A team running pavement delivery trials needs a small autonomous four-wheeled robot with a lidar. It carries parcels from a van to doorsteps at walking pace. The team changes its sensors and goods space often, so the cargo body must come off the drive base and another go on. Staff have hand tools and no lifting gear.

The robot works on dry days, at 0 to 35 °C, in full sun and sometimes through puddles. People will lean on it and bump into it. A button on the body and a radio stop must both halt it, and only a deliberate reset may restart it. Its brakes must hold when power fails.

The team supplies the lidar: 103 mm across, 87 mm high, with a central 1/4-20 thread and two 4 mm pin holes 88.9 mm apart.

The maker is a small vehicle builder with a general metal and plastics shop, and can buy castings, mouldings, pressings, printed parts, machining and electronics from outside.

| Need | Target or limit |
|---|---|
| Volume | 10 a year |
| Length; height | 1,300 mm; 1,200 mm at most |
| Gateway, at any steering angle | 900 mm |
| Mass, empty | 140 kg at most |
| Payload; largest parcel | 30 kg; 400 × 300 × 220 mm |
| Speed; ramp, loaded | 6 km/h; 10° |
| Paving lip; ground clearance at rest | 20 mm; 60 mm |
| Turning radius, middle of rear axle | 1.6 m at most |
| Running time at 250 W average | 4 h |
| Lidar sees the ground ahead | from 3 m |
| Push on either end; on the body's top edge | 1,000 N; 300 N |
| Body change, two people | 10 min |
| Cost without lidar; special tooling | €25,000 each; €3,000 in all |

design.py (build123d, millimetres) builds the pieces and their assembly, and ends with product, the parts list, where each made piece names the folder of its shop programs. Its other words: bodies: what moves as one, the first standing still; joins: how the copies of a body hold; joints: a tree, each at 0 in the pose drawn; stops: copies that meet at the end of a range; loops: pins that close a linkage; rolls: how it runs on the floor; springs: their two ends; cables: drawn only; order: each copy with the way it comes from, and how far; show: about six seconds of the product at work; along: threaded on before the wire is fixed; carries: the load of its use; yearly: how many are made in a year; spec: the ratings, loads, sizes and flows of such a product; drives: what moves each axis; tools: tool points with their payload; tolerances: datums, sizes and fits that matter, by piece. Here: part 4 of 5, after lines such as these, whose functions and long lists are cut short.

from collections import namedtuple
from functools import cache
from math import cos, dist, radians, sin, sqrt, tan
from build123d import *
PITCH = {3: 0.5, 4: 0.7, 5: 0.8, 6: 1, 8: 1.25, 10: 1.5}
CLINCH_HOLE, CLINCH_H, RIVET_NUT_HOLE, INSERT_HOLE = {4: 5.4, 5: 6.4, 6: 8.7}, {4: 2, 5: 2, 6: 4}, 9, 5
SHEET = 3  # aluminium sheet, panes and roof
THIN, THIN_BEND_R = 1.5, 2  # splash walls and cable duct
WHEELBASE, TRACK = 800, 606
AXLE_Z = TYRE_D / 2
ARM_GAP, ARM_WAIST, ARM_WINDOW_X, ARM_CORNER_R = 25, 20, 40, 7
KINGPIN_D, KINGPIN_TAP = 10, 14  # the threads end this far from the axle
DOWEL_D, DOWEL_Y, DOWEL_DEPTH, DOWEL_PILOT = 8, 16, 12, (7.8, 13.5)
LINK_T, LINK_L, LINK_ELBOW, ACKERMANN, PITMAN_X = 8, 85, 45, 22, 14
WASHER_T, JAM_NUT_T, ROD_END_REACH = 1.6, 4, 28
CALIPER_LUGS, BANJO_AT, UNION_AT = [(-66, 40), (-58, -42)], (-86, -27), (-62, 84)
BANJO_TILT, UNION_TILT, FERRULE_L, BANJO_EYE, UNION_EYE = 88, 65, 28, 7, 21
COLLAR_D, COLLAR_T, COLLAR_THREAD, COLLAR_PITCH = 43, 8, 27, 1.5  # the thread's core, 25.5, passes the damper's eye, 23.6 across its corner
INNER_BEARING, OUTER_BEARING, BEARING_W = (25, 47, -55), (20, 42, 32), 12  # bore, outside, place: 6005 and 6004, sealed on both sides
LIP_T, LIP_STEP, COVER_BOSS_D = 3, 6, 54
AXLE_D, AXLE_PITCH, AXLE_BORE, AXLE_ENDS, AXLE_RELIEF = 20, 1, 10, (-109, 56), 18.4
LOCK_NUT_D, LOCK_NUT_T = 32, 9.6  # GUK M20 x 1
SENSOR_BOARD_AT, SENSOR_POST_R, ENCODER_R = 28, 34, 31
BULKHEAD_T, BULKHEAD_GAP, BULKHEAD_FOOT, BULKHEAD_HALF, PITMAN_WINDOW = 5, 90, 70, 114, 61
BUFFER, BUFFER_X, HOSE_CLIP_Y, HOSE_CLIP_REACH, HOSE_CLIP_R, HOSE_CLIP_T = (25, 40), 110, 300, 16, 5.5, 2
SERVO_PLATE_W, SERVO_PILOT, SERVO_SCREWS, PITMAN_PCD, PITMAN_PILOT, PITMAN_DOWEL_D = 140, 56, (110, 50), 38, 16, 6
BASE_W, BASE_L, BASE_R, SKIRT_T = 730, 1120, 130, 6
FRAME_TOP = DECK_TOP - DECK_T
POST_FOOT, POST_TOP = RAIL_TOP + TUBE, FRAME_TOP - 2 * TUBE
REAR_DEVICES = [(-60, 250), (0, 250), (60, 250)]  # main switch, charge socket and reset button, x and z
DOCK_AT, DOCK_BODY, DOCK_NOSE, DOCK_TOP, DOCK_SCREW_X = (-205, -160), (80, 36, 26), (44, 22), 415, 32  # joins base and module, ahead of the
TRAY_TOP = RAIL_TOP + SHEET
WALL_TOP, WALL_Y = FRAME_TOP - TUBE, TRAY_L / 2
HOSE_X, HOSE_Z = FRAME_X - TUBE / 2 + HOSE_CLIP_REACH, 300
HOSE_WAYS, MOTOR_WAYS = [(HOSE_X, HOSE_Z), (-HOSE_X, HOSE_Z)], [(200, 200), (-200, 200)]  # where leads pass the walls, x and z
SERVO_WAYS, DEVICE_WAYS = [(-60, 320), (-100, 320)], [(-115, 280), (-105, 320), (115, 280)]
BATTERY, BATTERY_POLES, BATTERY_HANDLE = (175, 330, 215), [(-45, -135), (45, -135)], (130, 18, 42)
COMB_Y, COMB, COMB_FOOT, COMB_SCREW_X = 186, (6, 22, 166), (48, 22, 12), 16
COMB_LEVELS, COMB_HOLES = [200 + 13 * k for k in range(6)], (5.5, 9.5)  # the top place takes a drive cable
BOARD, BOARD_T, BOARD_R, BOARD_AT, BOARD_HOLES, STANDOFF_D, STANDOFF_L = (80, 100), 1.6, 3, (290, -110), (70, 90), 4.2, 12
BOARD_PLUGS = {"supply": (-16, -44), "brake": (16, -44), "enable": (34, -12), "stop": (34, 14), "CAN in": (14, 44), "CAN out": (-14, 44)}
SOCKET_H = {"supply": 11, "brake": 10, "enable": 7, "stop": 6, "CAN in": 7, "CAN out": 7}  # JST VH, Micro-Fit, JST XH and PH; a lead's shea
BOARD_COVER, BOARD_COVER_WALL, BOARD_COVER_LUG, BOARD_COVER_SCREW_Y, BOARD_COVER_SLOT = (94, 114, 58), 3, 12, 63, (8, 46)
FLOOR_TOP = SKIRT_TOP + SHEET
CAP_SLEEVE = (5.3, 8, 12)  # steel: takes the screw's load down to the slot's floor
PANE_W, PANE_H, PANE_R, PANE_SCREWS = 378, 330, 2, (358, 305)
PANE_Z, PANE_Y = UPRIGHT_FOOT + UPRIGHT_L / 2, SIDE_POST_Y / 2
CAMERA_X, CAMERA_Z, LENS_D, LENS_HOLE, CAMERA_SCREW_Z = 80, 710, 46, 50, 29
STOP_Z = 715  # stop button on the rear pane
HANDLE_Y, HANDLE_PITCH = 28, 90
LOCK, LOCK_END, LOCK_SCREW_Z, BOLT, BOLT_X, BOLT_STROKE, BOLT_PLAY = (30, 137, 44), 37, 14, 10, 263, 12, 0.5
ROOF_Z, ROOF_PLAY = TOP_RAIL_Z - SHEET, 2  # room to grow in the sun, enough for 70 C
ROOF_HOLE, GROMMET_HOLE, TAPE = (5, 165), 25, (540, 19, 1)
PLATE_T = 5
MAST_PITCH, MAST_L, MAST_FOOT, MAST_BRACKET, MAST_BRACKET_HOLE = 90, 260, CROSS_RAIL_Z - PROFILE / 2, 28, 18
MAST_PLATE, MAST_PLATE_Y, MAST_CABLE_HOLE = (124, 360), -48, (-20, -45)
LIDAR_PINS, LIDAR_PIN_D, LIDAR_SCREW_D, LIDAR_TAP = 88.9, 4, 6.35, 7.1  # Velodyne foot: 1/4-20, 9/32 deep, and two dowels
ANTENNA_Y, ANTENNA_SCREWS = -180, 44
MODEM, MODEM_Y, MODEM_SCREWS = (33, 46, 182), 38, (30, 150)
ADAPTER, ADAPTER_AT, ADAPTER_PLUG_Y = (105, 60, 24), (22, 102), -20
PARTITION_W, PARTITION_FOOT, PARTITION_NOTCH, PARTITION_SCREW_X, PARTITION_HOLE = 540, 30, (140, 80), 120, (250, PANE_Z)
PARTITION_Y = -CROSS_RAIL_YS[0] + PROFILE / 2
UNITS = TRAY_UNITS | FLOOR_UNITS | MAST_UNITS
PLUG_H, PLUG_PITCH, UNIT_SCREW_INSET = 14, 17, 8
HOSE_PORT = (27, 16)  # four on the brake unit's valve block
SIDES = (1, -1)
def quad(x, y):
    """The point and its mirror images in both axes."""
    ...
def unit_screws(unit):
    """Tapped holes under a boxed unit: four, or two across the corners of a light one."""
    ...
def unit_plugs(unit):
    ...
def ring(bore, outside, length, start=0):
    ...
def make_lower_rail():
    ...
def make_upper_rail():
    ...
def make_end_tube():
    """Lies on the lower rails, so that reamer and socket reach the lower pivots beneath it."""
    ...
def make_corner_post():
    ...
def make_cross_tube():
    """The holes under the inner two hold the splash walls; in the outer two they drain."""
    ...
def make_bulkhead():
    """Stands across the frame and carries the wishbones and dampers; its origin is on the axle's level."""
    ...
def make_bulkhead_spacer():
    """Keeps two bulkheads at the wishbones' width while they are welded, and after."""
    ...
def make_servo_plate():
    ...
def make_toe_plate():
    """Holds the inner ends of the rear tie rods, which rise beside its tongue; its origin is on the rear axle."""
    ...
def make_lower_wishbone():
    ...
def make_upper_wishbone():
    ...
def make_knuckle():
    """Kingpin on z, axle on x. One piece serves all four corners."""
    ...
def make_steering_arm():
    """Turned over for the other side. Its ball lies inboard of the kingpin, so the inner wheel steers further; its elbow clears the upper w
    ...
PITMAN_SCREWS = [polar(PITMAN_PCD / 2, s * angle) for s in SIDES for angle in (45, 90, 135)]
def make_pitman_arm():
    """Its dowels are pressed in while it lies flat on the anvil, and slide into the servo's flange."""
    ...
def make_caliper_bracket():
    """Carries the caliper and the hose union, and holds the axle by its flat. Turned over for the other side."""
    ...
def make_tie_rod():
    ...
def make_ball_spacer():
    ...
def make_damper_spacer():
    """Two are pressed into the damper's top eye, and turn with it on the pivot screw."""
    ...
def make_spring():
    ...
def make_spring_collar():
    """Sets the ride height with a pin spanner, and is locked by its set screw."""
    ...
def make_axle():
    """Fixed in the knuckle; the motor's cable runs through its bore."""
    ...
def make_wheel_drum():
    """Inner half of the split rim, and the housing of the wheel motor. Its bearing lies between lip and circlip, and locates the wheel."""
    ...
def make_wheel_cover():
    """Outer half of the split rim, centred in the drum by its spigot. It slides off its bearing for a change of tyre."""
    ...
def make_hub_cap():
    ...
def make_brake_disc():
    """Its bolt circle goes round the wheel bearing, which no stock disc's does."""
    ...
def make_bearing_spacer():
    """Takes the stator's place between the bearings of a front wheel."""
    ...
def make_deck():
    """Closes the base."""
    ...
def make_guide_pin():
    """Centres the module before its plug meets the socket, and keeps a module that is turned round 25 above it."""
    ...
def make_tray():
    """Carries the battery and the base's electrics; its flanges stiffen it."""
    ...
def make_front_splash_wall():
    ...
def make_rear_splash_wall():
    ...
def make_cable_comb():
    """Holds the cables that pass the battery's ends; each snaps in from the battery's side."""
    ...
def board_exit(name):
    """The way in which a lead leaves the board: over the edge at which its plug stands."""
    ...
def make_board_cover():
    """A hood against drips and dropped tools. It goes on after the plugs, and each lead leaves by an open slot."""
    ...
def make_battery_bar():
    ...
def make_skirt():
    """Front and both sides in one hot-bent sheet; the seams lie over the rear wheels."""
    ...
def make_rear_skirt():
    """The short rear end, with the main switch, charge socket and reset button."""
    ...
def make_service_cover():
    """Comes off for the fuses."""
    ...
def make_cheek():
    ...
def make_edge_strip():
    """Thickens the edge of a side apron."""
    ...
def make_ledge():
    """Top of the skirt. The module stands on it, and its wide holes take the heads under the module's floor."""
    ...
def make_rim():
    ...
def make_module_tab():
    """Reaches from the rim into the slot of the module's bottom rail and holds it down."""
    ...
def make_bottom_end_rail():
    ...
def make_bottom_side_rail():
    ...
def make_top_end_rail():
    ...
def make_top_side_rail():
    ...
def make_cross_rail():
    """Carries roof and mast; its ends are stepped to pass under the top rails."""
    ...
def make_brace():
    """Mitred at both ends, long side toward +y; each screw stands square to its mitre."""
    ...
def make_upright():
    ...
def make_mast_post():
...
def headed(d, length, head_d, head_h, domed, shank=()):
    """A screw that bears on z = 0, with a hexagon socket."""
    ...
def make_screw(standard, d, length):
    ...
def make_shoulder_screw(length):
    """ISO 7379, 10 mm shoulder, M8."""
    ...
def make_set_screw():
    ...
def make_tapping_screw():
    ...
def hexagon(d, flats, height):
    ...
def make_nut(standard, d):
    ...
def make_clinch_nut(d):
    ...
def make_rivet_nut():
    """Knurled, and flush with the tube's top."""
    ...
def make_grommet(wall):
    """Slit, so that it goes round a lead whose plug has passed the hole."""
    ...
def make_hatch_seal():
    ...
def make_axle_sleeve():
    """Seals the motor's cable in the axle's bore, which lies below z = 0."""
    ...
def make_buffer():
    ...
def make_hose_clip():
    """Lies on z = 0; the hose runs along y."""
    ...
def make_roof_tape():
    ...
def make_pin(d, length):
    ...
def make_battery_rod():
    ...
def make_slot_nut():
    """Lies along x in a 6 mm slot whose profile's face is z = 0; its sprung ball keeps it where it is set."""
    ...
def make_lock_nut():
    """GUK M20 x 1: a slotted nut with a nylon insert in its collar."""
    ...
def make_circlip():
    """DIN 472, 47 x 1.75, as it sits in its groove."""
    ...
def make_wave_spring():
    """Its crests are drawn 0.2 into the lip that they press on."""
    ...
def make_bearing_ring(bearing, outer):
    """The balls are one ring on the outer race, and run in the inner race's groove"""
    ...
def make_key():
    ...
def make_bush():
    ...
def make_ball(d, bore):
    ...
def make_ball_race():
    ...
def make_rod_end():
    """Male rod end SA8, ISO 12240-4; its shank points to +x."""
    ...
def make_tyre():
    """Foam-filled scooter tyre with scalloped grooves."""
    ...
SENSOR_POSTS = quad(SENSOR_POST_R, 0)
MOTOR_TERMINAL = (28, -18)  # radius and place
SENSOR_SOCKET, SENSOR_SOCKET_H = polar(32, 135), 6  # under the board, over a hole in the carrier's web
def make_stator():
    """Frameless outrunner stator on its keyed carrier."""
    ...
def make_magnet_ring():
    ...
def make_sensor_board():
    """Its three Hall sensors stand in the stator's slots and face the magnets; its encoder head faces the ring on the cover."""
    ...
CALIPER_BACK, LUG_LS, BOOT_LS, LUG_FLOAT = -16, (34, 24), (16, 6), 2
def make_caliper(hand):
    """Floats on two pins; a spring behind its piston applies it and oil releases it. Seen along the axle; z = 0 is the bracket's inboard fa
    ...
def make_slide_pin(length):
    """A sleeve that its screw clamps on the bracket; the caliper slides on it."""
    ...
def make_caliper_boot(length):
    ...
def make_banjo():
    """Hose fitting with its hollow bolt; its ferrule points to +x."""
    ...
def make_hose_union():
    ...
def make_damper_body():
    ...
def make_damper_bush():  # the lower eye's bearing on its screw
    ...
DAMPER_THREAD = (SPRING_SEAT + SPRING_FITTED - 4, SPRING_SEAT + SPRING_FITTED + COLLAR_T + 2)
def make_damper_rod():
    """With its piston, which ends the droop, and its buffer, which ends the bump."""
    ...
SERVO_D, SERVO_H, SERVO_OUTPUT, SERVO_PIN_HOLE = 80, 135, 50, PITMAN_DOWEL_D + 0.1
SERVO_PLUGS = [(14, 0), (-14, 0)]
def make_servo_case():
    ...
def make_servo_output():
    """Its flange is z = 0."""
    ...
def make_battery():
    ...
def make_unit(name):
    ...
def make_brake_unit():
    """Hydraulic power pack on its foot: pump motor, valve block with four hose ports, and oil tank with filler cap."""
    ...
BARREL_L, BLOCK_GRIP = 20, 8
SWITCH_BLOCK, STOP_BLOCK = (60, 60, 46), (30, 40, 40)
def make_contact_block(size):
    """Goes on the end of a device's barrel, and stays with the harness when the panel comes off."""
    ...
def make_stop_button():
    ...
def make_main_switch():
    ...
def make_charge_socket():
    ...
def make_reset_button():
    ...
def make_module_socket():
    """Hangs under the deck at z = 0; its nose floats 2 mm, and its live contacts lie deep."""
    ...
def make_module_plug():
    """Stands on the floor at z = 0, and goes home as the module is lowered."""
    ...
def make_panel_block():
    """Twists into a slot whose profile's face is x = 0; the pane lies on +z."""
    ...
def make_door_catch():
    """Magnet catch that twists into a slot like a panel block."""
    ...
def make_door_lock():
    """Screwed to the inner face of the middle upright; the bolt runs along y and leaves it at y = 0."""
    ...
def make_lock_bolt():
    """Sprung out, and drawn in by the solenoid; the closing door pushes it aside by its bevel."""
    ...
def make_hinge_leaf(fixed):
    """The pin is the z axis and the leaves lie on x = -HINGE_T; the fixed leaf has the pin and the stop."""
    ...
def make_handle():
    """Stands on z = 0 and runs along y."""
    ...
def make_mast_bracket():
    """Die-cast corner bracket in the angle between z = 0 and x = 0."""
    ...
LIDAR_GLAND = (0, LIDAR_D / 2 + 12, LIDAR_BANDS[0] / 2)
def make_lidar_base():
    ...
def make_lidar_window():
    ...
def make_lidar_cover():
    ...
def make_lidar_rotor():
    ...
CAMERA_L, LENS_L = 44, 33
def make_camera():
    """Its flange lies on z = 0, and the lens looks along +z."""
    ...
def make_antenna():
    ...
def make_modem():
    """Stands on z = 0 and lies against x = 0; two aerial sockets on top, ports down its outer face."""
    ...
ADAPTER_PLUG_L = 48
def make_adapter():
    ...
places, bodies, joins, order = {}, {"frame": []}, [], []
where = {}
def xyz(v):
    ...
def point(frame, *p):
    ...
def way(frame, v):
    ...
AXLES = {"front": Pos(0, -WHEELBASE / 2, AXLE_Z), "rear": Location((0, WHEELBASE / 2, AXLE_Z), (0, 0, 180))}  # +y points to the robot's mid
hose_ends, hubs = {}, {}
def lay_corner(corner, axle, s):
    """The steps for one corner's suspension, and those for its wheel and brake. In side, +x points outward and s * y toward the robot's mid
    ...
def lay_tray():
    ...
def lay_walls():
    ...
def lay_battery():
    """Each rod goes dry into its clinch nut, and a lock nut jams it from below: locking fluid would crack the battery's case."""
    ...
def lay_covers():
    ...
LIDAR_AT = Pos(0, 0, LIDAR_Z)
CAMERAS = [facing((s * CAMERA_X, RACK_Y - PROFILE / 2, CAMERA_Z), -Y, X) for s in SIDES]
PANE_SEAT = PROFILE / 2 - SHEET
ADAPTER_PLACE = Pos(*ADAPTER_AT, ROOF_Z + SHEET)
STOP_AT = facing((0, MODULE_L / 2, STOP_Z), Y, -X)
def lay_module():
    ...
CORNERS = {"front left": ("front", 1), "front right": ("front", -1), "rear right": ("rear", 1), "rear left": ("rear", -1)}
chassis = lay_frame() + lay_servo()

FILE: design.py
suspensions, wheel_sets = zip(*[lay_corner(corner, AXLES[end], hand) for corner, (end, hand) in CORNERS.items()])
chassis += sum(suspensions, []) + lay_tray() + lay_walls() + sum(wheel_sets, []) + lay_battery()
order += [{"group": "chassis", "steps": chassis}, {"put": ["@chassis"]}] + lay_covers() + lay_module()

# ---------------------------------------------------------------- cables and hoses


def cable(d, finish, corners, on=(), bend=None):
    """A run through corners, each rounded to 3.3 diameters; on names the bodies that carry the first corners, the frame has the rest."""
    corners, radius = [Vector(c) for c in corners], bend or 3.3 * d
    legs = [b - a for a, b in zip(corners, corners[1:])]
    owners = [*on, *["frame"] * len(corners)]
    cuts = [0, *(radius * tan(radians(a.get_angle(b)) / 2) for a, b in zip(legs, legs[1:])), 0]
    room = [min(1, leg.length / max(a + b, 1)) for leg, a, b in zip(legs, cuts, cuts[1:])]
    stations = [(owners[0], corners[0], legs[0])]
    for k in range(1, len(legs)):
        cut = cuts[k] * min(room[k - 1], room[k])
        stations += [(owners[k], corners[k] - legs[k - 1].normalized() * cut, legs[k - 1]), (owners[k], corners[k] + legs[k].normalized() * cut, legs[k])]
    stations.append((owners[len(legs)], corners[-1], legs[-1]))
    apart = [a for a, b in zip(stations, stations[1:]) if (a[1] - b[1]).length > 1] + stations[-1:]
    return {"d": d, "finish": finish, "through": [[body, xyz(p), xyz(v.normalized())] for body, p, v in apart]}


def plug(copy, k):
    unit = UNITS[copy.rpartition("-")[0]]
    return point(where[copy], *unit_plugs(unit)[k], unit.size[2] + PLUG_H)


def over(a, b, level, *via):
    """From a straight up or down to a level, along it, and straight to b."""
    return [a, (*a[:2], level), *[(x, y, level) for x, y in via], (*b[:2], level), b]


def board_lead(name, end, level, *via):
    """Up from its plug, out through the hood's slot, and on at a level."""
    board = where["Controller board-1"]
    start = point(board, *BOARD_PLUGS[name], BOARD_T + SOCKET_H[name])
    bend = Vector(*start[:2], TRAY_TOP + BOARD_COVER_SLOT[1] - 6)
    return cable(5, SIGNAL_LEAD, [start, bend, *over(xyz(bend + Vector(way(board, board_exit(name))) * 34), end, level, *via)])


def dock(k, z):
    """Power, CAN and the stop loop leave each half of the docking connector side by side."""
    return (DOCK_AT[0] + 14 * (k - 1), DOCK_AT[1], z)


def battery_lead(k, finish):
    x, y = BATTERY_POLES[k]
    end, lane = plug("Fuse box-1", 1 + k), -150 + 35 * k
    return cable(7, finish, [(x, y, TRAY_TOP + BATTERY[2] + PLUG_H), (x, y, 368), (-112, lane, 368), (-112, lane, 205), (*end[:2], 205), end])


def motor_leads(corner, k):
    """The sensors' lead joins the phases at the stator's terminal. From there one cable bows between axle and wall, with slack for the suspension."""
    hub, end, (x, z), (r, at) = hubs[corner], plug(f"Motor driver-{k + 1}", 4), MOTOR_WAYS[k], MOTOR_TERMINAL
    sensors = [point(hub, *SENSOR_SOCKET, SENSOR_BOARD_AT - SENSOR_SOCKET_H), point(hub, *SENSOR_SOCKET, at - 6), point(hub, -8, r + 3, at - 6)]
    run = [point(hub, 0, r, at), point(hub, 0, 0, at), point(hub, 0, 0, AXLE_ENDS[0] - 29), (SIDES[k] * 182, 285, AXLE_Z - 15), (x, WALL_Y + 28, z), (x, WALL_Y - 30, z), (*end[:2], z), end]
    return [cable(4, SIGNAL_LEAD, sensors, [f"{corner} knuckle"] * 3), cable(8, BLACK_LEAD, run, [f"{corner} knuckle"] * 3, 25)]


def hoses(corner):
    """From the caliper to its union, then in a bow to the clip on the frame, and through the wall to the brake unit."""
    banjo, union, side, s = hose_ends[corner]
    knuckle, along = f"{corner} knuckle", WHEELBASE / 2 - WALL_Y
    loop = [point(banjo, FERRULE_L + more, 0, BANJO_EYE) for more in (0, 26)] + [point(union, FERRULE_L + more, 0, UNION_EYE) for more in (20, 0)]
    held = [point(side, HOSE_X, s * (WHEELBASE / 2 - HOSE_CLIP_Y + more), POST_TOP - HOSE_CLIP_R - AXLE_Z) for more in (-30, 20)]
    outside, inside = (point(side, HOSE_X, s * (along + more), HOSE_Z - AXLE_Z) for more in (-25, 27))
    end = point(where["Brake unit-1"], *(size if at > 0 else -size for size, at in zip(HOSE_PORT, inside)), UNITS["Brake unit"].size[2] + FERRULE_L)
    lane = [(135, inside[1], HOSE_Z)] if inside[0] < 0 else []
    feed = [*(point(union, -FERRULE_L - more, 0, UNION_EYE) for more in (0, 30)), point(side, 210, s * 20, 200), *held, outside, inside, *lane, (*end[:2], HOSE_Z), end]
    return [cable(9, BLACK_LEAD, loop, [knuckle] * 4), cable(7, BLACK_LEAD, feed, [knuckle] * 2)]


def rear_lead(k, d, depth, end, *via):
    """From a device in the rear apron through the bulkheads' windows and the wall."""
    (x, z), (wall_x, wall_z) = REAR_DEVICES[k], DEVICE_WAYS[k]
    inside = [(wall_x, WALL_Y - 38, wall_z), *via]
    return cable(d, BLACK_LEAD, [(x, BASE_L / 2 - depth, z), (x, 325, z), (wall_x, WALL_Y + 38, wall_z), *inside, (*end[:2], inside[-1][2]), end])


def servo_lead(k, d, start, *via):
    """Through the front wall, and over the bulkhead."""
    end, (x, z) = point(where["Steering servo-1"], *SERVO_PLUGS[k], SERVO_H + 10), SERVO_WAYS[k]
    flat = [(u, v, z) for u, v in (start[:2], *via, (x, via[-1][1]), (x, -255))]
    return cable(d, BLACK_LEAD, [start, *flat, (end[0], -320, 368), (*end[:2], 368), end])


def camera_lead(k, coil):
    """Its spare length lies coiled behind the window."""
    start, end = point(CAMERAS[k], 0, 0, -CAMERA_L), plug("Computer-1", k)
    level = 540 + 14 * k
    return cable(5, "#8a8688 plastic", [start, (start[0], -408, CAMERA_Z), *coil, (*end[:2], level), end], bend=36)


def to_stop_button():
    """Up the electronics' bay, and back through the duct."""
    start, level = dock(2, DOCK_PLUG_TOP), 697
    block = point(STOP_AT, 0, 0, BLOCK_GRIP - BARREL_L - STOP_BLOCK[2])
    return cable(5, "yellow plastic", [start, (*start[:2], level), (-45, start[1], level), (-45, 360, level), (0, 410, STOP_Z), block])


def to_lock():
    start, end = (PARTITION_HOLE[0] + 4, LOCK_END - LOCK[1], PANE_Z), plug("Computer-1", 7)
    return cable(4, BLACK_LEAD, [start, (start[0], PARTITION_Y - 40, PANE_Z), (*end[:2], PANE_Z), end])


def under_roof(end, x, level=705):
    """From the mast's foot through the partition's notch, and down to a plug."""
    return [(x, PARTITION_Y + 20, level), (x, PARTITION_Y - 40, level), (*end[:2], level), end]


BLACK_LEAD, RED_LEAD, SIGNAL_LEAD = "black rubber", "red plastic", "grey plastic"
FRONT_LANE, REAR_LANE = ([(-s * 115, y) for s in SIDES] for y in (-COMB_Y, COMB_Y))  # from right to left round the battery's ends, through the combs
DOCK_FOOT, DOCK_PLUG_TOP = FRAME_TOP - DOCK_BODY[2], FLOOR_TOP + DOCK_BODY[2]
LIDAR_PORT, ADAPTER_PORT, MODEM_BACK = point(LIDAR_AT, *LIDAR_GLAND), point(ADAPTER_PLACE, ADAPTER[0] / 2 + ADAPTER_PLUG_L, ADAPTER_PLUG_Y, ADAPTER[2] / 2), MODEM_Y + MODEM[1] / 2

# Supply rails; every run but the battery's two leads has both its conductors in one sheath.
#   25.6 V, 50 A: battery, 10 mm2 leads, fuse box; the main switch is looped into the plus behind the 50 A fuse (2 x 6 mm2).
#   The charge socket has its own 15 A fuse ahead of the main switch.
#   25.6 V drive rail, 50 A (2 x 6 mm2): fuse box, two contactors in series, drive fuse box. From there 25 A (2 x 2.5 mm2) goes to each
#   motor driver, which draws 15 A rated and 30 A for seconds, 15 A to the steering servo, and 10 A to the brake unit's pump.
#   25.6 V branches: 5 A to the controller board (with the brake's valve and pump relay, 0.9 A, and the second contactor's coil, 0.3 A), 5 A to the safety
#   relay (with the radio stop receiver and the first contactor's coil), 15 A to the power poles of the module's socket.
#   12 V, 12 A: the module's converter feeds computer (5 A, with the door lock's 0.5 A), network switch, lidar interface (1 A) and the modem's adapter, each by a fuse.
#   5 V: the computer's USB feeds both cameras, the satellite antenna and the inertial sensor; each motor driver feeds its Hall and encoder board.
# Motors: each wheel motor's three phases (35 A peak) and its sensor wires share one cable from its driver through the axle; its plug's
#   contacts are crimped on the bench, and pushed into their housing once it is threaded. Every other plug passes the holes on its way.
# Signals: CAN runs computer, docking connector, controller board, left driver, right driver, steering servo; lidar and modem use Ethernet.
#   The pressure switch's lower stage goes to the left driver's input and the lock's door switch to the computer's: no driving without both.
# Brake pump: its relay sits in the brake unit, and takes its coil's current from the valve's line through the pressure switch's upper stage.
#   So the pump rests while the drives charge, while the brakes are on, and at full pressure, which the check valve then holds.
# Stop: button, radio stop or a lifted module open the safety relay. Its contacts break both contactors' coils and the line of the brake's
#   valve, which opens to the tank; each caliper's own spring then applies it, as it does after a leak, whatever the board does.
# Start: only the reset button resets the relay, and only through both contactors' mirror contacts. The first contactor closes and charges
#   the drives through the resistor; a second later the board's enable output closes the other, and its brake output shuts the valve.
cables = [
    battery_lead(0, RED_LEAD),
    battery_lead(1, BLACK_LEAD),
    rear_lead(0, 11, BARREL_L - BLOCK_GRIP + SWITCH_BLOCK[2], plug("Fuse box-1", 7)),
    rear_lead(1, 7, BARREL_L, plug("Fuse box-1", 6), (-135, 120, 296)),
    rear_lead(2, 5, BARREL_L - BLOCK_GRIP + STOP_BLOCK[2], plug("Safety relay-1", 8)),
    cable(8, BLACK_LEAD, over(plug("Fuse box-1", 3), dock(0, DOCK_FOOT), 305)),
    board_lead("supply", plug("Fuse box-1", 0), COMB_LEVELS[2], (240, -50), (240, -COMB_Y), (-245, -COMB_Y)),
    cable(5, BLACK_LEAD, over(plug("Fuse box-1", 5), plug("Safety relay-1", 9), COMB_LEVELS[3], (-225, -70), (-205, 140), *REAR_LANE)),
    cable(11, RED_LEAD, over(plug("Fuse box-1", 4), plug("Contactor-1", 0), 220)),
    cable(11, RED_LEAD, over(plug("Contactor-1", 3), plug("Contactor-2", 0), 220)),
    cable(11, RED_LEAD, over(plug("Contactor-2", 3), plug("Drive fuse box-1", 2), 222)),
    cable(4, RED_LEAD, over(plug("Contactor-2", 0), plug("Pre-charge resistor-1", 1), 200, (-205, 80))),
    cable(4, RED_LEAD, over(plug("Contactor-2", 3), plug("Pre-charge resistor-1", 0), 200)),
    cable(9, RED_LEAD, over(plug("Drive fuse box-1", 3), plug("Motor driver-1", 3), COMB_LEVELS[5], (-150, COMB_Y), (215, COMB_Y))),
    cable(9, RED_LEAD, over(plug("Drive fuse box-1", 4), plug("Motor driver-2", 3), 193, (-320, 95))),
    cable(7, RED_LEAD, over(plug("Drive fuse box-1", 1), plug("Brake unit-1", 0), COMB_LEVELS[5], (-140, -COMB_Y), FRONT_LANE[1])),
    servo_lead(1, 7, plug("Drive fuse box-1", 0), (-150, -180)),
    *motor_leads("rear left", 0),
    *motor_leads("rear right", 1),
    board_lead("CAN in", dock(1, DOCK_FOOT), COMB_LEVELS[3], (240, -COMB_Y), (-180, -COMB_Y)),
    board_lead("CAN out", plug("Motor driver-1", 1), 195, (330, -100), (330, 108)),
    cable(5, SIGNAL_LEAD, over(plug("Motor driver-1", 2), plug("Motor driver-2", 1), COMB_LEVELS[2], (205, COMB_Y), (-205, COMB_Y))),
    servo_lead(0, 5, plug("Motor driver-2", 2), (-130, -171)),
    board_lead("brake", plug("Safety relay-1", 1), 205),
    board_lead("enable", plug("Safety relay-1", 2), 215, (215, 0)),
    board_lead("stop", plug("Safety relay-1", 3), 236, (222, 45)),
    cable(5, SIGNAL_LEAD, over(plug("Safety relay-1", 0), plug("Brake unit-1", 2), 218)),
    cable(4, SIGNAL_LEAD, over(plug("Brake unit-1", 1), plug("Motor driver-1", 0), 246, (212, -100), (212, 80))),
    cable(5, SIGNAL_LEAD, over(plug("Radio stop receiver-1", 0), plug("Safety relay-1", 4), 204)),
    cable(5, "yellow plastic", over(dock(2, DOCK_FOOT), plug("Safety relay-1", 5), COMB_LEVELS[4], (-160, -COMB_Y), FRONT_LANE[1], (115, 80))),
    *[cable(4, SIGNAL_LEAD, over(plug("Contactor-1", 1 + k), plug("Safety relay-1", 6 + k), COMB_LEVELS[k], (-98, -95), (-98, -COMB_Y), FRONT_LANE[1], (115, 100))) for k in (0, 1)],
    *[cable(4, SIGNAL_LEAD, over(plug("Contactor-2", 1 + k), plug("Safety relay-1", 11 - k), COMB_LEVELS[k], (-125, 50), *REAR_LANE)) for k in (0, 1)],
    *[hose for corner in CORNERS for hose in hoses(corner)],
    cable(8, BLACK_LEAD, over(dock(0, DOCK_PLUG_TOP), plug("Converter-1", 4), 490)),
    cable(5, SIGNAL_LEAD, over(dock(1, DOCK_PLUG_TOP), plug("Computer-1", 4), 545, (-170, -190))),
    to_stop_button(),
    to_lock(),
    cable(6, BLACK_LEAD, over(plug("Converter-1", 1), plug("Computer-1", 3), 530)),
    cable(4, BLACK_LEAD, over(plug("Converter-1", 0), plug("Network switch-1", 3), 480)),
    cable(4, BLACK_LEAD, over(plug("Converter-1", 2), plug("Lidar interface-1", 0), 480)),
    cable(5, "blue plastic", over(plug("Computer-1", 2), plug("Network switch-1", 1), 520, (-120, -340))),
    cable(5, "blue plastic", over(plug("Network switch-1", 2), plug("Lidar interface-1", 1), 468, (-90, -330), (-90, -245))),
    camera_lead(0, [(110, -408, 600), (60, -420, 520), (-50, -428, 520), (-50, -432, 440), (30, -436, 440), (30, -440, 530), (-45, -444, 530), (-45, -410, 600)]),
    camera_lead(1, [(-125, -408, 600), (-125, -425, 470), (-40, -446, 412), (80, -446, 412), (80, -420, 480), (-70, -400, 450), (-70, -390, 554)]),
    cable(4, BLACK_LEAD, over((0, ANTENNA_Y, MAST_FOOT - 12), plug("Computer-1", 5), 640)),
    cable(4, BLACK_LEAD, [plug("Inertial sensor-1", 0), (0, 15, 691), *under_roof(plug("Computer-1", 6), 0, 691)]),
    cable(5, "dark grey plastic", [LIDAR_PORT, (0, 88, LIDAR_PORT[2]), (0, 88, 978), (-4, 16, 994), (-10, -4, 920), (*MAST_CABLE_HOLE, 795), (*MAST_CABLE_HOLE, 705), (-30, PARTITION_Y - 40, 705), *under_roof(plug("Lidar interface-1", 2), -30)[2:]]),
    cable(4, BLACK_LEAD, [ADAPTER_PORT, (145, *ADAPTER_PORT[1:]), (145, 135, 771), (60, ROOF_HOLE[1], 783), (ROOF_HOLE[0] + 3, ROOF_HOLE[1], 783), (ROOF_HOLE[0] + 3, ROOF_HOLE[1], 720), *under_roof(plug("Converter-1", 3), 45, 720)]),
    cable(4, BLACK_LEAD, [point(ADAPTER_PLACE, 25, 15, ADAPTER[2]), point(ADAPTER_PLACE, 25, 15, 60), (64, 85, ROOF_Z + 63), (64, MODEM_BACK, ROOF_Z + 63)]),
    cable(5, BLACK_LEAD, [(64, MODEM_BACK, 850), (64, 85, 850), (ROOF_HOLE[0] - 3, ROOF_HOLE[1], 850), (ROOF_HOLE[0] - 3, ROOF_HOLE[1], 712), (-55, 60, 712), *under_roof(plug("Network switch-1", 0), -55, 712)]),
]

# ---------------------------------------------------------------- parts list

TUBE_STEEL, LINK_STEEL, BAR_STEEL = "mild steel S235", "structural steel S355", "free-cutting steel 11SMnPb30"
MILLED, EXTRUDED, BENT = "aluminium 6061-T6", "aluminium 6063-T6", "aluminium 5052-H32"
FRAME_GREY, WHITE, CAP_GREY, GOLD, SMOKED = "#77787a paint", "#ececee paint", "#4b4c52 plastic", "#b8923a paint", "#30060f clear"
BLACK, GUNMETAL, SILVER, ZINC = "#151517 anodised", "#403c3e anodised", "aluminium", "zinc steel"
BALL_JOINT, ROD_END = "spherical plain bearing GEH10, PTFE-lined", "rod end SA8, M8, PTFE-lined"
DAMPER, HINGE = "oil damper 200 mm with bump buffer and threaded spring seat", "resin hinge 50 mm with 110 degree stop"
SERVO = "servo actuator 24 V 200 W, cycloidal reducer 97:1 for shocks of 390 N m, holding brake, absolute encoder, CAN driver"

WHEEL_MOTOR = "frameless brushless outrunner motor 146 x 50, 24 slots, 28 magnets, 24 V 375 W, 25 N m"
CALIPER = "spring-applied floating disc brake caliper, released at 40 bar, with release screw, slide pins and boots, left or right, 40 N m"  # two catalogue numbers under one name
DOOR_LOCK = "solenoid bolt lock 12 V 6 W with door switch, holds 1500 N"
LIDAR = "lidar scanner VLP-32C with spin motor and encoder, 12 V 10 W"


def thread(d, start, end, spots=((0, 0),), pitch=None, male=False):
    return [{"male": male, "d": d, "pitch": pitch or PITCH[d], "from": [x, y, start], "to": [x, y, end]} for x, y in spots]


def made(folder, material, finish):
    return {"folder": folder, "material": material, "finish": finish}


def bought(name, material, finish, grams, threads=()):
    return {"bought": name, "material": material, "finish": finish, "grams": grams, **({"threads": threads} if threads else {})}


def boxed(piece, name, finish):
    return bought(name, "ABS" if "plastic" in finish else "aluminium", finish, UNITS[piece].grams, thread(4, 0, 10, unit_screws(UNITS[piece])))


BARREL = thread(22, 0, -BARREL_L, pitch=1, male=True)
BLOCK_SEAT = thread(22, 0, -BLOCK_GRIP - 1, pitch=1)  # a contact block locks on its barrel by a bayonet
pieces = {
    "Lower rail": made("lower_rail", TUBE_STEEL, FRAME_GREY),
    "Upper rail": made("upper_rail", TUBE_STEEL, FRAME_GREY),
    "End tube": made("end_tube", TUBE_STEEL, FRAME_GREY),
    "Corner post": made("corner_post", TUBE_STEEL, FRAME_GREY),
    "Cross tube": made("cross_tube", TUBE_STEEL, FRAME_GREY),
    "Bulkhead": made("bulkhead", TUBE_STEEL, FRAME_GREY),
    "Servo plate": made("servo_plate", TUBE_STEEL, FRAME_GREY),
    "Toe plate": made("toe_plate", TUBE_STEEL, FRAME_GREY),
    "Lower wishbone": made("lower_wishbone", MILLED, SILVER),
    "Upper wishbone": made("upper_wishbone", MILLED, SILVER),
    "Knuckle": made("knuckle", MILLED, SILVER),
    "Steering arm": made("steering_arm", LINK_STEEL, ZINC),
    "Pitman arm": made("pitman_arm", LINK_STEEL, ZINC),
    "Caliper bracket": made("caliper_bracket", LINK_STEEL, ZINC),
    "Tie rod": made("tie_rod", BAR_STEEL, ZINC),
    "Ball spacer": made("ball_spacer", "alloy steel 42CrMo4", ZINC),
    "Damper spacer": made("damper_spacer", "acetal (POM)", "#26262b plastic"),
    "Spring": made("spring", "spring steel", "red paint"),
    "Spring collar": made("spring_collar", MILLED, BLACK),
    "Axle": made("axle", "alloy steel 42CrMo4", "blackened steel"),
    "Wheel drum": made("wheel_drum", MILLED, BLACK),
    "Wheel cover": made("wheel_cover", MILLED, BLACK),
    "Hub cap": made("hub_cap", "acetal (POM)", "#26262b plastic"),
    "Brake disc": made("brake_disc", "stainless steel 420", "stainless steel"),
    "Bearing spacer": made("bearing_spacer", BAR_STEEL, ZINC),
    "Deck": made("deck", BENT, "aluminium"),
    "Tray": made("tray", BENT, "aluminium"),
    "Battery bar": made("battery_bar", MILLED, "aluminium"),
    "Skirt": made("skirt", "ABS", WHITE),
    "Rear skirt": made("rear_skirt", "ABS", WHITE),
    "Cheek": made("cheek", "ABS", WHITE),
    "Edge strip": made("edge_strip", "ABS", WHITE),
    "Ledge": made("ledge", "ABS", WHITE),
    "Rim": made("rim", "ABS", "#f1e8bd plastic"),
    "Module tab": made("module_tab", "stainless steel 304", "stainless steel"),
    "Floor": made("floor", BENT, BLACK),
    "Bottom end rail": made("bottom_end_rail", EXTRUDED, BLACK),
    "Bottom side rail": made("bottom_side_rail", EXTRUDED, BLACK),
    "Top end rail": made("top_end_rail", EXTRUDED, BLACK),
    "Top side rail": made("top_side_rail", EXTRUDED, BLACK),
    "Upright": made("upright", EXTRUDED, BLACK),
    "Mast post": made("mast_post", EXTRUDED, BLACK),
    "Rack post": made("rack_post", EXTRUDED, GUNMETAL),
    "Rack hanger": made("rack_hanger", EXTRUDED, BLACK),
    "Cross rail": made("cross_rail", EXTRUDED, SILVER),
    "Brace": made("brace", EXTRUDED, SILVER),
    "Bottom cap": made("bottom_cap", "PA12", CAP_GREY),
    "Top cap": made("top_cap", "PA12", CAP_GREY),
    "Corner panel": made("corner_panel", "acrylic", "#0c0c0d plastic"),
    "Front window": made("front_window", "acrylic", SMOKED),
    "Side pane": made("side_pane", "acrylic", "#1c1618 plastic"),
    "Rear pane": made("rear_pane", BENT, BLACK),
    "Door": made("door", "acrylic", "#1c1618 plastic"),
    "Strike plate": made("strike_plate", "galvanised steel DX51D", ZINC),
    "Roof": made("roof", "ABS", "#3a3a3a plastic"),
    "Mast plate": made("mast_plate", MILLED, BLACK),
    "Lidar plate": made("lidar_plate", MILLED, GUNMETAL),
    "Camera bar": made("camera_bar", MILLED, BLACK),
    "Inner plate": made("inner_plate", BENT, GUNMETAL),
    "Partition": made("partition", BENT, BLACK),
    "Controller board": made("controller_board", "FR4", "green plastic"),
    "Cable comb": made("cable_comb", "PA12", CAP_GREY),
    "Board cover": made("board_cover", "PA12", CAP_GREY),
    "Roof rest": made("roof_rest", "PA12", CAP_GREY),
    "Bulkhead spacer": made("bulkhead_spacer", TUBE_STEEL, FRAME_GREY),
    "Front splash wall": made("front_splash_wall", BENT, "aluminium"),
    "Rear splash wall": made("rear_splash_wall", BENT, "aluminium"),
    "Service cover": made("service_cover", "ABS", WHITE),
    "Guide pin": made("guide_pin", BAR_STEEL, ZINC),
    "Cable duct": made("cable_duct", BENT, BLACK),
    "Pivot screw": bought("ISO 7379 shoulder screw 10 x 100, M8", "alloy steel", "blackened steel", 75, thread(8, -100, -113, male=True)),
    "Lower damper screw": bought("ISO 7379 shoulder screw 10 x 40, M8", "alloy steel", "blackened steel", 38, thread(8, -40, -53, male=True)),
    "Lidar screw, locking patch": bought("socket screw 1/4-20 x 1/2", "stainless steel", "stainless steel", 6, thread(LIDAR_SCREW_D, 0, -12.7, pitch=1.27, male=True)),
    "Slot nut": bought("slot nut M5 with spring ball, for 6 mm slot", "steel", ZINC, 3, thread(5, -0.5, -5)),
    "Axle lock nut": bought("self-locking bearing nut GUK M20 x 1, nylon insert", "steel", ZINC, 30, thread(AXLE_D, 0, LOCK_NUT_T, pitch=AXLE_PITCH)),
    "Bearing circlip": bought("circlip for bores DIN 472 47 x 1.75", "spring steel", "blackened steel", 7) | {"flexible": True},
    "Bearing wave spring": bought("bearing preload wave spring 34 x 41, 3 mm free, 120 N at 1.5 mm", "spring steel", "blackened steel", 1.3) | {"flexible": True},
    "Top cap sleeve": bought("spacer sleeve 5.3 x 8 x 12", "steel", ZINC, 3),
    "Panel nut": bought("panel nut M22 x 1", "brass", "nickel", 9, thread(22, 0, 5, pitch=1)),
    "Rivet nut": bought("flush rivet nut M6", "steel", ZINC, 4, thread(6, 0, -14)),
    "Grommet": bought("slit grommet for a 25 mm hole in a 3 mm wall", "rubber EPDM", "black rubber", 2),
    "Lidar grommet": bought("slit grommet for a 25 mm hole in a 5 mm wall", "rubber EPDM", "black rubber", 3),
    "Wall grommet": bought("slit grommet with sealing lip for a 25 mm hole in a 1.5 mm wall", "rubber EPDM", "black rubber", 2),
    "Hatch seal": bought("self-adhesive soft foam strip 15 x 11", "foam", "dark grey rubber", 10),
    "Axle sleeve": bought("cable sleeve grommet, 8 mm cable in a 10 mm bore", "rubber EPDM", "black rubber", 1),
    "Apron buffer": bought("rubber buffer 25 x 40 with M6 stud", "rubber NR", "black rubber", 35, thread(6, 0, -18, male=True)),
    "Hose clip": bought("lined hose clip 7 x 15, DIN 3016", "steel", ZINC, 8),
    "Roof tape": bought("double-sided acrylic foam tape 19 x 1", "foam", "dark grey rubber", 7),
    "Stator key": bought("parallel key DIN 6885 A 8 x 7 x 25", "steel", "steel", 10),
    "Wishbone bush": bought("flanged polymer plain bush 10 x 12 x 17", "acetal (POM)", "dark grey plastic", 1),
    "Damper bush": bought("polymer plain bush 10 x 12 x 14", "acetal (POM)", "dark grey plastic", 1),
    "Ball joint race": bought(BALL_JOINT, "steel", "blackened steel", 8),
    "Ball joint ball": bought(BALL_JOINT, "steel", "chrome", 13),
    "Rod end": bought(ROD_END, "steel", ZINC, 30, [{"male": True, "d": 8, "pitch": PITCH[8], "from": [17, 0, 0], "to": [42, 0, 0]}]),
    "Rod end ball": bought(ROD_END, "steel", "chrome", 10),
    "Damper body": bought(DAMPER, "aluminium", BLACK, 190),
    "Damper rod": bought(DAMPER, "steel", "chrome", 110, thread(COLLAR_THREAD, *DAMPER_THREAD, pitch=COLLAR_PITCH, male=True)),
    "Tyre": bought("foam-filled scooter tyre 290 x 100 for 6.5 inch rim", "rubber NR", "#3b3a39 rubber", 1900),
    "Motor stator": bought(WHEEL_MOTOR, "steel", "copper", 3500, thread(3, SENSOR_BOARD_AT, SENSOR_BOARD_AT - 8, SENSOR_POSTS)),
    "Motor magnet ring": bought(WHEEL_MOTOR, "steel", "steel", 1190),
    "Hall and encoder board": bought("the wheel motor's board with three Hall sensors and 1024-line encoder head, 5 V", "FR4", "green plastic", 25),
    "Encoder ring": bought("magnetic encoder ring 54 x 70", "steel", "blackened steel", 25),
    "Left caliper": bought(CALIPER, "aluminium", GOLD, 380, thread(10, CALIPER_BACK, CALIPER_BACK + 10, [BANJO_AT], 1)),
    "Right caliper": bought(CALIPER, "aluminium", GOLD, 380, thread(10, CALIPER_BACK, CALIPER_BACK + 10, [(-BANJO_AT[0], BANJO_AT[1])], 1)),
    "Caliper boot": bought(CALIPER, "rubber EPDM", "black rubber", 3),
    "Lower caliper boot": bought(CALIPER, "rubber EPDM", "black rubber", 1),
    "Upper slide pin": bought(CALIPER, "steel", "chrome", 12),
    "Lower slide pin": bought(CALIPER, "steel", "chrome", 8),
    "Banjo fitting": bought("brake hose banjo with hollow bolt M10 x 1", "steel", ZINC, 45, thread(10, 0, -8, pitch=1, male=True)),
    "Hose union": bought("brake hose union with mounting eye", "steel", ZINC, 50),
    "Steering servo": bought(SERVO, "aluminium", "dark grey paint", 2600),
    "Steering servo output": bought(SERVO, "steel", "steel", 450, thread(6, 0, 12, PITMAN_SCREWS)),
    "Battery": bought("LiFePO4 battery 25.6 V 50 Ah with protection board, thermistor and carrying handle", "ABS", "#1f4f9a plastic", 11500),
    "Main switch": bought("rotary handle for the main switch, 22 mm", "PA6", "red plastic", 40, BARREL),
    "Main switch block": bought("load-break main switch 48 V DC 63 A, for a 22 mm handle", "PA6", "dark grey plastic", 180, BLOCK_SEAT),
    "Stop contact block": bought("contact block, two break contacts 24 V 6 A, for a 22 mm button", "PA6", "dark grey plastic", 35, BLOCK_SEAT),
    "Charge socket": bought("charge socket 3 pins 30 V 15 A, 22 mm", "zinc", "black plastic", 35, BARREL),
    "Emergency stop button": bought("emergency stop button, latching, 22 mm", "PA6", "red plastic", 45, BARREL),
    "Reset button": bought("push button, 22 mm", "PA6", "blue plastic", 20, BARREL),
    "Reset contact block": bought("contact block, one make contact 24 V 6 A, for a 22 mm button", "PA6", "dark grey plastic", 25, BLOCK_SEAT),
    "Module socket": bought("floating blind-mate socket, 2 power poles 30 V 25 A and 8 signal poles", "PBT-GF30", "black plastic", 90, thread(4, 0, -10, quad(DOCK_SCREW_X, 0))),
    "Module plug": bought("blind-mate plug, 2 power poles 30 V 25 A and 8 signal poles", "PBT-GF30", "black plastic", 70, thread(4, 0, 10, quad(DOCK_SCREW_X, 0))),
    "Door lock": bought(DOOR_LOCK, "aluminium", BLACK, 260),
    "Lock bolt": bought(DOOR_LOCK, "stainless steel", "stainless steel", 30),
    "Panel block": bought("twist-in panel clip block M5 for 6 mm slot", "PA6", "black plastic", 7, thread(5, -PANE_SEAT, PANE_SEAT, [(PANE_W / 2 + 1 - PANE_SCREWS[0] / 2, 0)])),
    "Magnet catch": bought("twist-in magnet catch 15 N, clip for 6 mm slot", "PA6", "black plastic", 25),
    "Hinge": bought(HINGE, "PA6-GF30", "black plastic", 14),
    "Hinge leaf": bought(HINGE, "PA6-GF30", "black plastic", 9),
    "Handle": bought("pull handle, 90 mm centres, M5", "PA6-GF30", "black plastic", 30, thread(5, 0, 12, quad(0, HANDLE_PITCH / 2))),
    "Mast bracket": bought("die-cast corner bracket 28 x 28 x 20", "aluminium", "aluminium", 16),
    "Lidar base": bought(LIDAR, "aluminium", "#c4c5c7 paint", 300, thread(LIDAR_SCREW_D, 0, LIDAR_TAP, pitch=1.27)),
    "Lidar window": bought(LIDAR, "PC", "#0f2c4a plastic", 45),
    "Lidar cover": bought(LIDAR, "aluminium", "#c4c5c7 paint", 160),
    "Lidar rotor": bought(LIDAR, "aluminium", BLACK, 420),
    "Camera": bought("USB camera with wide-angle lens, 5 V 2 W", "aluminium", "#111113 paint", 190),
    "Satellite antenna": bought("satellite receiver with antenna, USB 5 V 0.5 W", "ASA", "dark grey plastic", 110, thread(4, 0, 8, quad(ANTENNA_SCREWS / 2, 0))),
    "Radio modem": bought("LTE and WLAN radio modem 5 V 6 W", "ABS", "#1d1d20 plastic", 320),
    "Modem adapter": bought("DC power adapter 12 V to 5 V 3 A with plug", "ABS", "#1d1d20 plastic", 220),
    "Fuse box": boxed("Fuse box", "fuse box with minus bar 32 V: main fuse 50 A, branch fuses 2 x 15 A and 2 x 5 A", "black plastic"),
    "Drive fuse box": boxed("Drive fuse box", "fuse box with minus bar 32 V: fuses 2 x 25 A, 15 A and 10 A", "black plastic"),
    "Contactor": boxed("Contactor", "two-pole DC contactor 24 V 100 A with coil diode and mirror contact", "black plastic"),
    "Pre-charge resistor": boxed("Pre-charge resistor", "pre-charge resistor 2 x 10 ohm 25 W", "aluminium"),
    "Motor driver": boxed("Motor driver", "brushless motor driver 24 V 20 A, 40 A peak, CAN and switch input", "dark grey paint"),
    "Brake unit": boxed("Brake unit", "hydraulic power pack 40 bar: pump 24 V 100 W with its relay, check and relief valves, tank, two-stage pressure switch, normally open valve 24 V 20 W", "aluminium"),
    "Safety relay": boxed("Safety relay", "two-channel safety relay 24 V, three safety contacts, signal contact, monitored manual reset with feedback loop", "yellow plastic"),
    "Radio stop receiver": boxed("Radio stop receiver", "radio stop receiver 24 V 1 W", "light grey plastic"),
    "Computer": boxed("Computer", "fanless computer 12 V 60 W with CAN, switch input and 1 A output", "#202022 paint"),
    "Converter": boxed("Converter", "DC converter 24 V to 12 V 150 W with four fused outputs", "aluminium"),
    "Network switch": boxed("Network switch", "Ethernet switch 12 V 3 W", "#202022 paint"),
    "Lidar interface": boxed("Lidar interface", "lidar interface box 12 V", "light grey plastic"),
    "Inertial sensor": boxed("Inertial sensor", "inertial sensor, USB 5 V 0.5 W", "orange plastic"),
    "Pivot nut": {"bought": "ISO7040 M8"},
    "Collar set screw": {"bought": "ISO4026 M4x8"},
    "Battery nut": {"bought": "ISO7040 M6"},
    "Door nut": {"bought": "ISO7040 M5"},
    "Tie rod nut": {"bought": "ISO4035 M8"},
    "Rod end washer": {"bought": "ISO7089 M8"},
    "Tab washer": {"bought": "ISO7089 M5"},
    "Lidar washer": {"bought": "ISO7089 M6"},
    "Service insert": {"bought": "INSERT M4x6"},
    "Clinch nut M4": {"bought": "CLINCH M4"},
    "Clinch nut M5": {"bought": "CLINCH M5"},
    "Clinch nut M6": {"bought": "CLINCH M6"},
    "Standoff": {"bought": "STANDOFF M3x12"},
    "Knuckle dowel": {"bought": "ISO2338 8x20"},
    "Pitman dowel": {"bought": "ISO2338 6x16"},
    "Lidar dowel": {"bought": "ISO2338 4x10"},
    "Battery rod": {"bought": "ROD M6x250"},
    "Tapping screw": {"bought": "TAPPING 3.5x13"},
    "Inboard bearing inner ring": {"bought": "BEARING 6005"},
    "Inboard bearing outer ring": {"bought": "BEARING 6005"},
    "Outboard bearing inner ring": {"bought": "BEARING 6004"},
    "Outboard bearing outer ring": {"bought": "BEARING 6004"},
    "Servo screw, thread lock": {"bought": "ISO4762 M6x16"},
    "Pitman screw, thread lock": {"bought": "ISO4762 M6x16"},
    "Kingpin screw, thread lock": {"bought": "ISO4762 M10x50"},
    "Rod end screw, thread lock": {"bought": "ISO4762 M8x25"},
    "Slide pin screw, thread lock": {"bought": "ISO4762 M6x40"},
    "Caliper screw, thread lock": {"bought": "ISO4762 M6x30"},
    "Bracket screw, thread lock": {"bought": "ISO7380 M6x16"},
    "Cover screw, thread lock": {"bought": "ISO4762 M5x16"},
    "Disc screw, thread lock": {"bought": "ISO7380 M5x10"},
    "Hub cap screw, locking patch": {"bought": "ISO7380 M4x10", "finish": ZINC},
    "Board screw, locking patch": {"bought": "ISO7380 M3x6"},
    "Unit screw, locking patch": {"bought": "ISO7380 M4x10"},
    "Sensor screw, locking patch": {"bought": "ISO7380 M4x12"},
    "Frame bolt, locking patch": {"bought": "ISO7380 M6x16"},
    "Rim screw, locking patch": {"bought": "ISO4762 M5x20", "finish": ZINC},
    "Tab screw, locking patch": {"bought": "ISO7045 M5x30", "finish": ZINC},
    "Bottom rail screw, locking patch": {"bought": "ISO7380 M5x35"},
    "Top cap screw, locking patch": {"bought": "ISO7380 M5x40", "finish": ZINC},
    "Top rail screw, locking patch": {"bought": "ISO7380 M5x30"},
    "Post screw, locking patch": {"bought": "ISO7380 M5x16"},
    "Cross rail screw, locking patch": {"bought": "ISO7380 M5x16"},
    "Slot screw, locking patch": {"bought": "ISO7380 M5x10"},
    "Short slot screw, locking patch": {"bought": "ISO7380 M5x8"},
    "Pane screw, locking patch": {"bought": "ISO7380 M5x10", "finish": "blackened steel"},
    "Door screw, locking patch": {"bought": "ISO7380 M5x16"},
    "Camera screw, locking patch": {"bought": "ISO4762 M4x8"},
    "Lidar plate screw, locking patch": {"bought": "ISO4762 M5x16", "finish": ZINC},
    "Wall screw, locking patch": {"bought": "ISO7380 M5x8"},
    "Duct screw, locking patch": {"bought": "ISO7380 M5x6"},
    "Service cover screw, locking patch": {"bought": "ISO7380 M4x8", "finish": ZINC},
}


def copies(name, piece):
    return [spot * piece for spot in places[name]]


if __name__ == "__main__":
    assembly = Compound(children=[
        *copies("Lower rail", make_lower_rail()),  # Lower rail
        *copies("Upper rail", make_upper_rail()),  # Upper rail
        *copies("End tube", make_end_tube()),  # End tube
        *copies("Corner post", make_corner_post()),  # Corner post
        *copies("Cross tube", make_cross_tube()),  # Cross tube
        *copies("Bulkhead", make_bulkhead()),  # Bulkhead
        *copies("Servo plate", make_servo_plate()),  # Servo plate
        *copies("Toe plate", make_toe_plate()),  # Toe plate
        *copies("Lower wishbone", make_lower_wishbone()),  # Lower wishbone
        *copies("Upper wishbone", make_upper_wishbone()),  # Upper wishbone
        *copies("Knuckle", make_knuckle()),  # Knuckle
        *copies("Steering arm", make_steering_arm()),  # Steering arm
        *copies("Pitman arm", make_pitman_arm()),  # Pitman arm
        *copies("Caliper bracket", make_caliper_bracket()),  # Caliper bracket
        *copies("Tie rod", make_tie_rod()),  # Tie rod
        *copies("Ball spacer", make_ball_spacer()),  # Ball spacer
        *copies("Damper spacer", make_damper_spacer()),  # Damper spacer
        *copies("Spring", make_spring()),  # Spring
        *copies("Spring collar", make_spring_collar()),  # Spring collar
        *copies("Axle", make_axle()),  # Axle
        *copies("Wheel drum", make_wheel_drum()),  # Wheel drum
        *copies("Wheel cover", make_wheel_cover()),  # Wheel cover
        *copies("Hub cap", make_hub_cap()),  # Hub cap
        *copies("Bearing spacer", make_bearing_spacer()),  # Bearing spacer
        *copies("Deck", make_deck()),  # Deck
        *copies("Tray", make_tray()),  # Tray
        *copies("Battery bar", make_battery_bar()),  # Battery bar
        *copies("Skirt", make_skirt()),  # Skirt
        *copies("Rear skirt", make_rear_skirt()),  # Rear skirt
        *copies("Cheek", make_cheek()),  # Cheek
        *copies("Edge strip", make_edge_strip()),  # Edge strip
        *copies("Ledge", make_ledge()),  # Ledge
        *copies("Rim", make_rim()),  # Rim
        *copies("Module tab", make_module_tab()),  # Module tab
        *copies("Floor", make_floor()),  # Floor
        *copies("Bottom end rail", make_bottom_end_rail()),  # Bottom end rail
        *copies("Bottom side rail", make_bottom_side_rail()),  # Bottom side rail
        *copies("Top end rail", make_top_end_rail()),  # Top end rail
        *copies("Top side rail", make_top_side_rail()),  # Top side rail
        *copies("Upright", make_upright()),  # Upright
        *copies("Mast post", make_mast_post()),  # Mast post
        *copies("Rack post", make_rack_post()),  # Rack post
        *copies("Rack hanger", make_rack_hanger()),  # Rack hanger
        *copies("Cross rail", make_cross_rail()),  # Cross rail
        *copies("Brace", make_brace()),  # Brace
        *copies("Bottom cap", make_bottom_cap()),  # Bottom cap
        *copies("Top cap", make_top_cap()),  # Top cap
        *copies("Corner panel", make_corner_panel()),  # Corner panel
        *copies("Front window", make_front_window()),  # Front window
        *copies("Side pane", make_side_pane()),  # Side pane
        *copies("Rear pane", make_rear_pane()),  # Rear pane
        *copies("Door", make_door()),  # Door
        *copies("Strike plate", make_strike_plate()),  # Strike plate
        *copies("Roof", make_roof()),  # Roof
        *copies("Mast plate", make_mast_plate()),  # Mast plate
        *copies("Lidar plate", make_lidar_plate()),  # Lidar plate
        *copies("Camera bar", make_camera_bar()),  # Camera bar
        *copies("Inner plate", make_inner_plate()),  # Inner plate
        *copies("Partition", make_partition()),  # Partition
        *copies("Controller board", make_controller_board()),  # Controller board
        *copies("Cable comb", make_cable_comb()),  # Cable comb
        *copies("Board cover", make_board_cover()),  # Board cover
        *copies("Roof rest", make_roof_rest()),  # Roof rest
        *copies("Bulkhead spacer", make_bulkhead_spacer()),  # Bulkhead spacer
        *copies("Front splash wall", make_front_splash_wall()),  # Front splash wall
        *copies("Rear splash wall", make_rear_splash_wall()),  # Rear splash wall
        *copies("Service cover", make_service_cover()),  # Service cover
        *copies("Guide pin", make_guide_pin()),  # Guide pin
        *copies("Cable duct", make_cable_duct()),  # Cable duct
        *copies("Pivot screw", make_shoulder_screw(BULKHEAD_GAP + 2 * BULKHEAD_T)),  # Pivot screw
        *copies("Lower damper screw", make_shoulder_screw(2 * ARM_WAIST)),  # Lower damper screw
        *copies("Lidar screw, locking patch", headed(LIDAR_SCREW_D, 12.7, 9.5, 6.35, False)),  # Lidar screw, locking patch
        *copies("Slot nut", make_slot_nut()),  # Slot nut
        *copies("Axle lock nut", make_lock_nut()),  # Axle lock nut
        *copies("Bearing circlip", make_circlip()),  # Bearing circlip
        *copies("Bearing wave spring", make_wave_spring()),  # Bearing wave spring
        *copies("Top cap sleeve", ring(*CAP_SLEEVE)),  # Top cap sleeve
        *copies("Panel nut", hexagon(22, 27, 5)),  # Panel nut
        *copies("Rivet nut", make_rivet_nut()),  # Rivet nut
        *copies("Grommet", make_grommet(SHEET)),  # Grommet
        *copies("Lidar grommet", make_grommet(PLATE_T)),  # Lidar grommet
        *copies("Wall grommet", make_grommet(THIN)),  # Wall grommet
        *copies("Hatch seal", make_hatch_seal()),  # Hatch seal
        *copies("Axle sleeve", make_axle_sleeve()),  # Axle sleeve
        *copies("Apron buffer", make_buffer()),  # Apron buffer
        *copies("Hose clip", make_hose_clip()),  # Hose clip
        *copies("Roof tape", make_roof_tape()),  # Roof tape
        *copies("Stator key", make_key()),  # Stator key
        *copies("Wishbone bush", make_bush()),  # Wishbone bush
        *copies("Damper bush", make_damper_bush()),  # Damper bush
        *copies("Ball joint race", make_ball_race()),  # Ball joint race
        *copies("Ball joint ball", make_ball(18, KINGPIN_D)),  # Ball joint ball
        *copies("Rod end", make_rod_end()),  # Rod end
        *copies("Rod end ball", make_ball(16, 8)),  # Rod end ball
        *copies("Damper body", make_damper_body()),  # Damper body
        *copies("Damper rod", make_damper_rod()),  # Damper rod
        *copies("Tyre", make_tyre()),  # Tyre
        *copies("Motor stator", make_stator()),  # Motor stator
        *copies("Motor magnet ring", make_magnet_ring()),  # Motor magnet ring
        *copies("Hall and encoder board", make_sensor_board()),  # Hall and encoder board
        *copies("Encoder ring", ring(COVER_BOSS_D + 0.1, 70, 3, -3)),  # Encoder ring
        *copies("Brake disc", make_brake_disc()),  # Brake disc
        *copies("Left caliper", make_caliper(1)),  # Left caliper
        *copies("Right caliper", make_caliper(-1)),  # Right caliper
        *copies("Caliper boot", make_caliper_boot(BOOT_LS[0])),  # Caliper boot
        *copies("Lower caliper boot", make_caliper_boot(BOOT_LS[1])),  # Lower caliper boot
        *copies("Upper slide pin", make_slide_pin(LUG_LS[0])),  # Upper slide pin
        *copies("Lower slide pin", make_slide_pin(LUG_LS[1])),  # Lower slide pin
        *copies("Banjo fitting", make_banjo()),  # Banjo fitting
        *copies("Hose union", make_hose_union()),  # Hose union
        *copies("Steering servo", make_servo_case()),  # Steering servo
        *copies("Steering servo output", make_servo_output()),  # Steering servo output
        *copies("Battery", make_battery()),  # Battery
        *copies("Main switch", make_main_switch()),  # Main switch
        *copies("Main switch block", make_contact_block(SWITCH_BLOCK)),  # Main switch block
        *copies("Stop contact block", make_contact_block(STOP_BLOCK)),  # Stop contact block
        *copies("Charge socket", make_charge_socket()),  # Charge socket
        *copies("Emergency stop button", make_stop_button()),  # Emergency stop button
        *copies("Reset button", make_reset_button()),  # Reset button
        *copies("Reset contact block", make_contact_block(STOP_BLOCK)),  # Reset contact block
        *copies("Module socket", make_module_socket()),  # Module socket
        *copies("Module plug", make_module_plug()),  # Module plug
        *copies("Panel block", make_panel_block()),  # Panel block
        *copies("Magnet catch", make_door_catch()),  # Magnet catch
        *copies("Door lock", make_door_lock()),  # Door lock
        *copies("Lock bolt", make_lock_bolt()),  # Lock bolt
        *copies("Hinge", make_hinge_leaf(True)),  # Hinge
        *copies("Hinge leaf", make_hinge_leaf(False)),  # Hinge leaf
        *copies("Handle", make_handle()),  # Handle
        *copies("Mast bracket", make_mast_bracket()),  # Mast bracket
        *copies("Lidar base", make_lidar_base()),  # Lidar base
        *copies("Lidar window", make_lidar_window()),  # Lidar window
        *copies("Lidar cover", make_lidar_cover()),  # Lidar cover
        *copies("Lidar rotor", make_lidar_rotor()),  # Lidar rotor
        *copies("Camera", make_camera()),  # Camera
        *copies("Satellite antenna", make_antenna()),  # Satellite antenna
        *copies("Radio modem", make_modem()),  # Radio modem
        *copies("Modem adapter", make_adapter()),  # Modem adapter
        *copies("Fuse box", make_unit("Fuse box")),  # Fuse box
        *copies("Drive fuse box", make_unit("Drive fuse box")),  # Drive fuse box
        *copies("Contactor", make_unit("Contactor")),  # Contactor
        *copies("Pre-charge resistor", make_unit("Pre-charge resistor")),  # Pre-charge resistor
        *copies("Motor driver", make_unit("Motor driver")),  # Motor driver
        *copies("Brake unit", make_brake_unit()),  # Brake unit
        *copies("Safety relay", make_unit("Safety relay")),  # Safety relay
        *copies("Radio stop receiver", make_unit("Radio stop receiver")),  # Radio stop receiver
        *copies("Computer", make_unit("Computer")),  # Computer
        *copies("Converter", make_unit("Converter")),  # Converter
        *copies("Network switch", make_unit("Network switch")),  # Network switch
        *copies("Lidar interface", make_unit("Lidar interface")),  # Lidar interface
        *copies("Inertial sensor", make_unit("Inertial sensor")),  # Inertial sensor
        *copies("Pivot nut", make_nut("ISO7040", 8)),  # Pivot nut
        *copies("Collar set screw", make_set_screw()),  # Collar set screw
        *copies("Battery nut", make_nut("ISO7040", 6)),  # Battery nut
        *copies("Door nut", make_nut("ISO7040", 5)),  # Door nut
        *copies("Tie rod nut", make_nut("ISO4035", 8)),  # Tie rod nut
        *copies("Rod end washer", ring(8.4, 16, WASHER_T)),  # Rod end washer
        *copies("Tab washer", ring(5.3, 10, 1)),  # Tab washer
        *copies("Lidar washer", ring(6.4, 12, WASHER_T)),  # Lidar washer
        *copies("Service insert", ring(4, INSERT_HOLE, SKIRT_T, -SKIRT_T)),  # Service insert
        *copies("Clinch nut M4", make_clinch_nut(4)),  # Clinch nut M4
        *copies("Clinch nut M5", make_clinch_nut(5)),  # Clinch nut M5
        *copies("Clinch nut M6", make_clinch_nut(6)),  # Clinch nut M6
        *copies("Standoff", ring(3, STANDOFF_D, STANDOFF_L)),  # Standoff
        *copies("Knuckle dowel", make_pin(DOWEL_D, DOWEL_DEPTH + LINK_T)),  # Knuckle dowel
        *copies("Pitman dowel", make_pin(PITMAN_DOWEL_D, 2 * LINK_T)),  # Pitman dowel
        *copies("Lidar dowel", make_pin(LIDAR_PIN_D, 2 * PLATE_T)),  # Lidar dowel
        *copies("Battery rod", make_battery_rod()),  # Battery rod
        *copies("Tapping screw", make_tapping_screw()),  # Tapping screw
        *copies("Inboard bearing inner ring", make_bearing_ring(INNER_BEARING, False)),  # Inboard bearing inner ring
        *copies("Inboard bearing outer ring", make_bearing_ring(INNER_BEARING, True)),  # Inboard bearing outer ring
        *copies("Outboard bearing inner ring", make_bearing_ring(OUTER_BEARING, False)),  # Outboard bearing inner ring
        *copies("Outboard bearing outer ring", make_bearing_ring(OUTER_BEARING, True)),  # Outboard bearing outer ring
        *copies("Servo screw, thread lock", make_screw("ISO4762", 6, 16)),  # Servo screw, thread lock
        *copies("Pitman screw, thread lock", make_screw("ISO4762", 6, 16)),  # Pitman screw, thread lock
        *copies("Kingpin screw, thread lock", make_screw("ISO4762", 10, 50)),  # Kingpin screw, thread lock
        *copies("Rod end screw, thread lock", make_screw("ISO4762", 8, 25)),  # Rod end screw, thread lock
        *copies("Slide pin screw, thread lock", make_screw("ISO4762", 6, 40)),  # Slide pin screw, thread lock
        *copies("Caliper screw, thread lock", make_screw("ISO4762", 6, 30)),  # Caliper screw, thread lock
        *copies("Bracket screw, thread lock", make_screw("ISO7380", 6, 16)),  # Bracket screw, thread lock
        *copies("Cover screw, thread lock", make_screw("ISO4762", 5, 16)),  # Cover screw, thread lock
        *copies("Disc screw, thread lock", make_screw("ISO7380", 5, 10)),  # Disc screw, thread lock
        *copies("Hub cap screw, locking patch", make_screw("ISO7380", 4, 10)),  # Hub cap screw, locking patch
        *copies("Board screw, locking patch", make_screw("ISO7380", 3, 6)),  # Board screw, locking patch
        *copies("Unit screw, locking patch", make_screw("ISO7380", 4, 10)),  # Unit screw, locking patch
        *copies("Sensor screw, locking patch", make_screw("ISO7380", 4, 12)),  # Sensor screw, locking patch
        *copies("Frame bolt, locking patch", make_screw("ISO7380", 6, 16)),  # Frame bolt, locking patch
        *copies("Rim screw, locking patch", make_screw("ISO4762", 5, 20)),  # Rim screw, locking patch
        *copies("Tab screw, locking patch", make_screw("ISO7045", 5, 30)),  # Tab screw, locking patch
        *copies("Bottom rail screw, locking patch", make_screw("ISO7380", 5, 35)),  # Bottom rail screw, locking patch
        *copies("Top cap screw, locking patch", make_screw("ISO7380", 5, 40)),  # Top cap screw, locking patch
        *copies("Top rail screw, locking patch", make_screw("ISO7380", 5, 30)),  # Top rail screw, locking patch
        *copies("Post screw, locking patch", make_screw("ISO7380", 5, 16)),  # Post screw, locking patch
        *copies("Cross rail screw, locking patch", make_screw("ISO7380", 5, 16)),  # Cross rail screw, locking patch

        *copies("Slot screw, locking patch", make_screw("ISO7380", 5, 10)),  # Slot screw, locking patch
        *copies("Short slot screw, locking patch", make_screw("ISO7380", 5, 8)),  # Short slot screw, locking patch
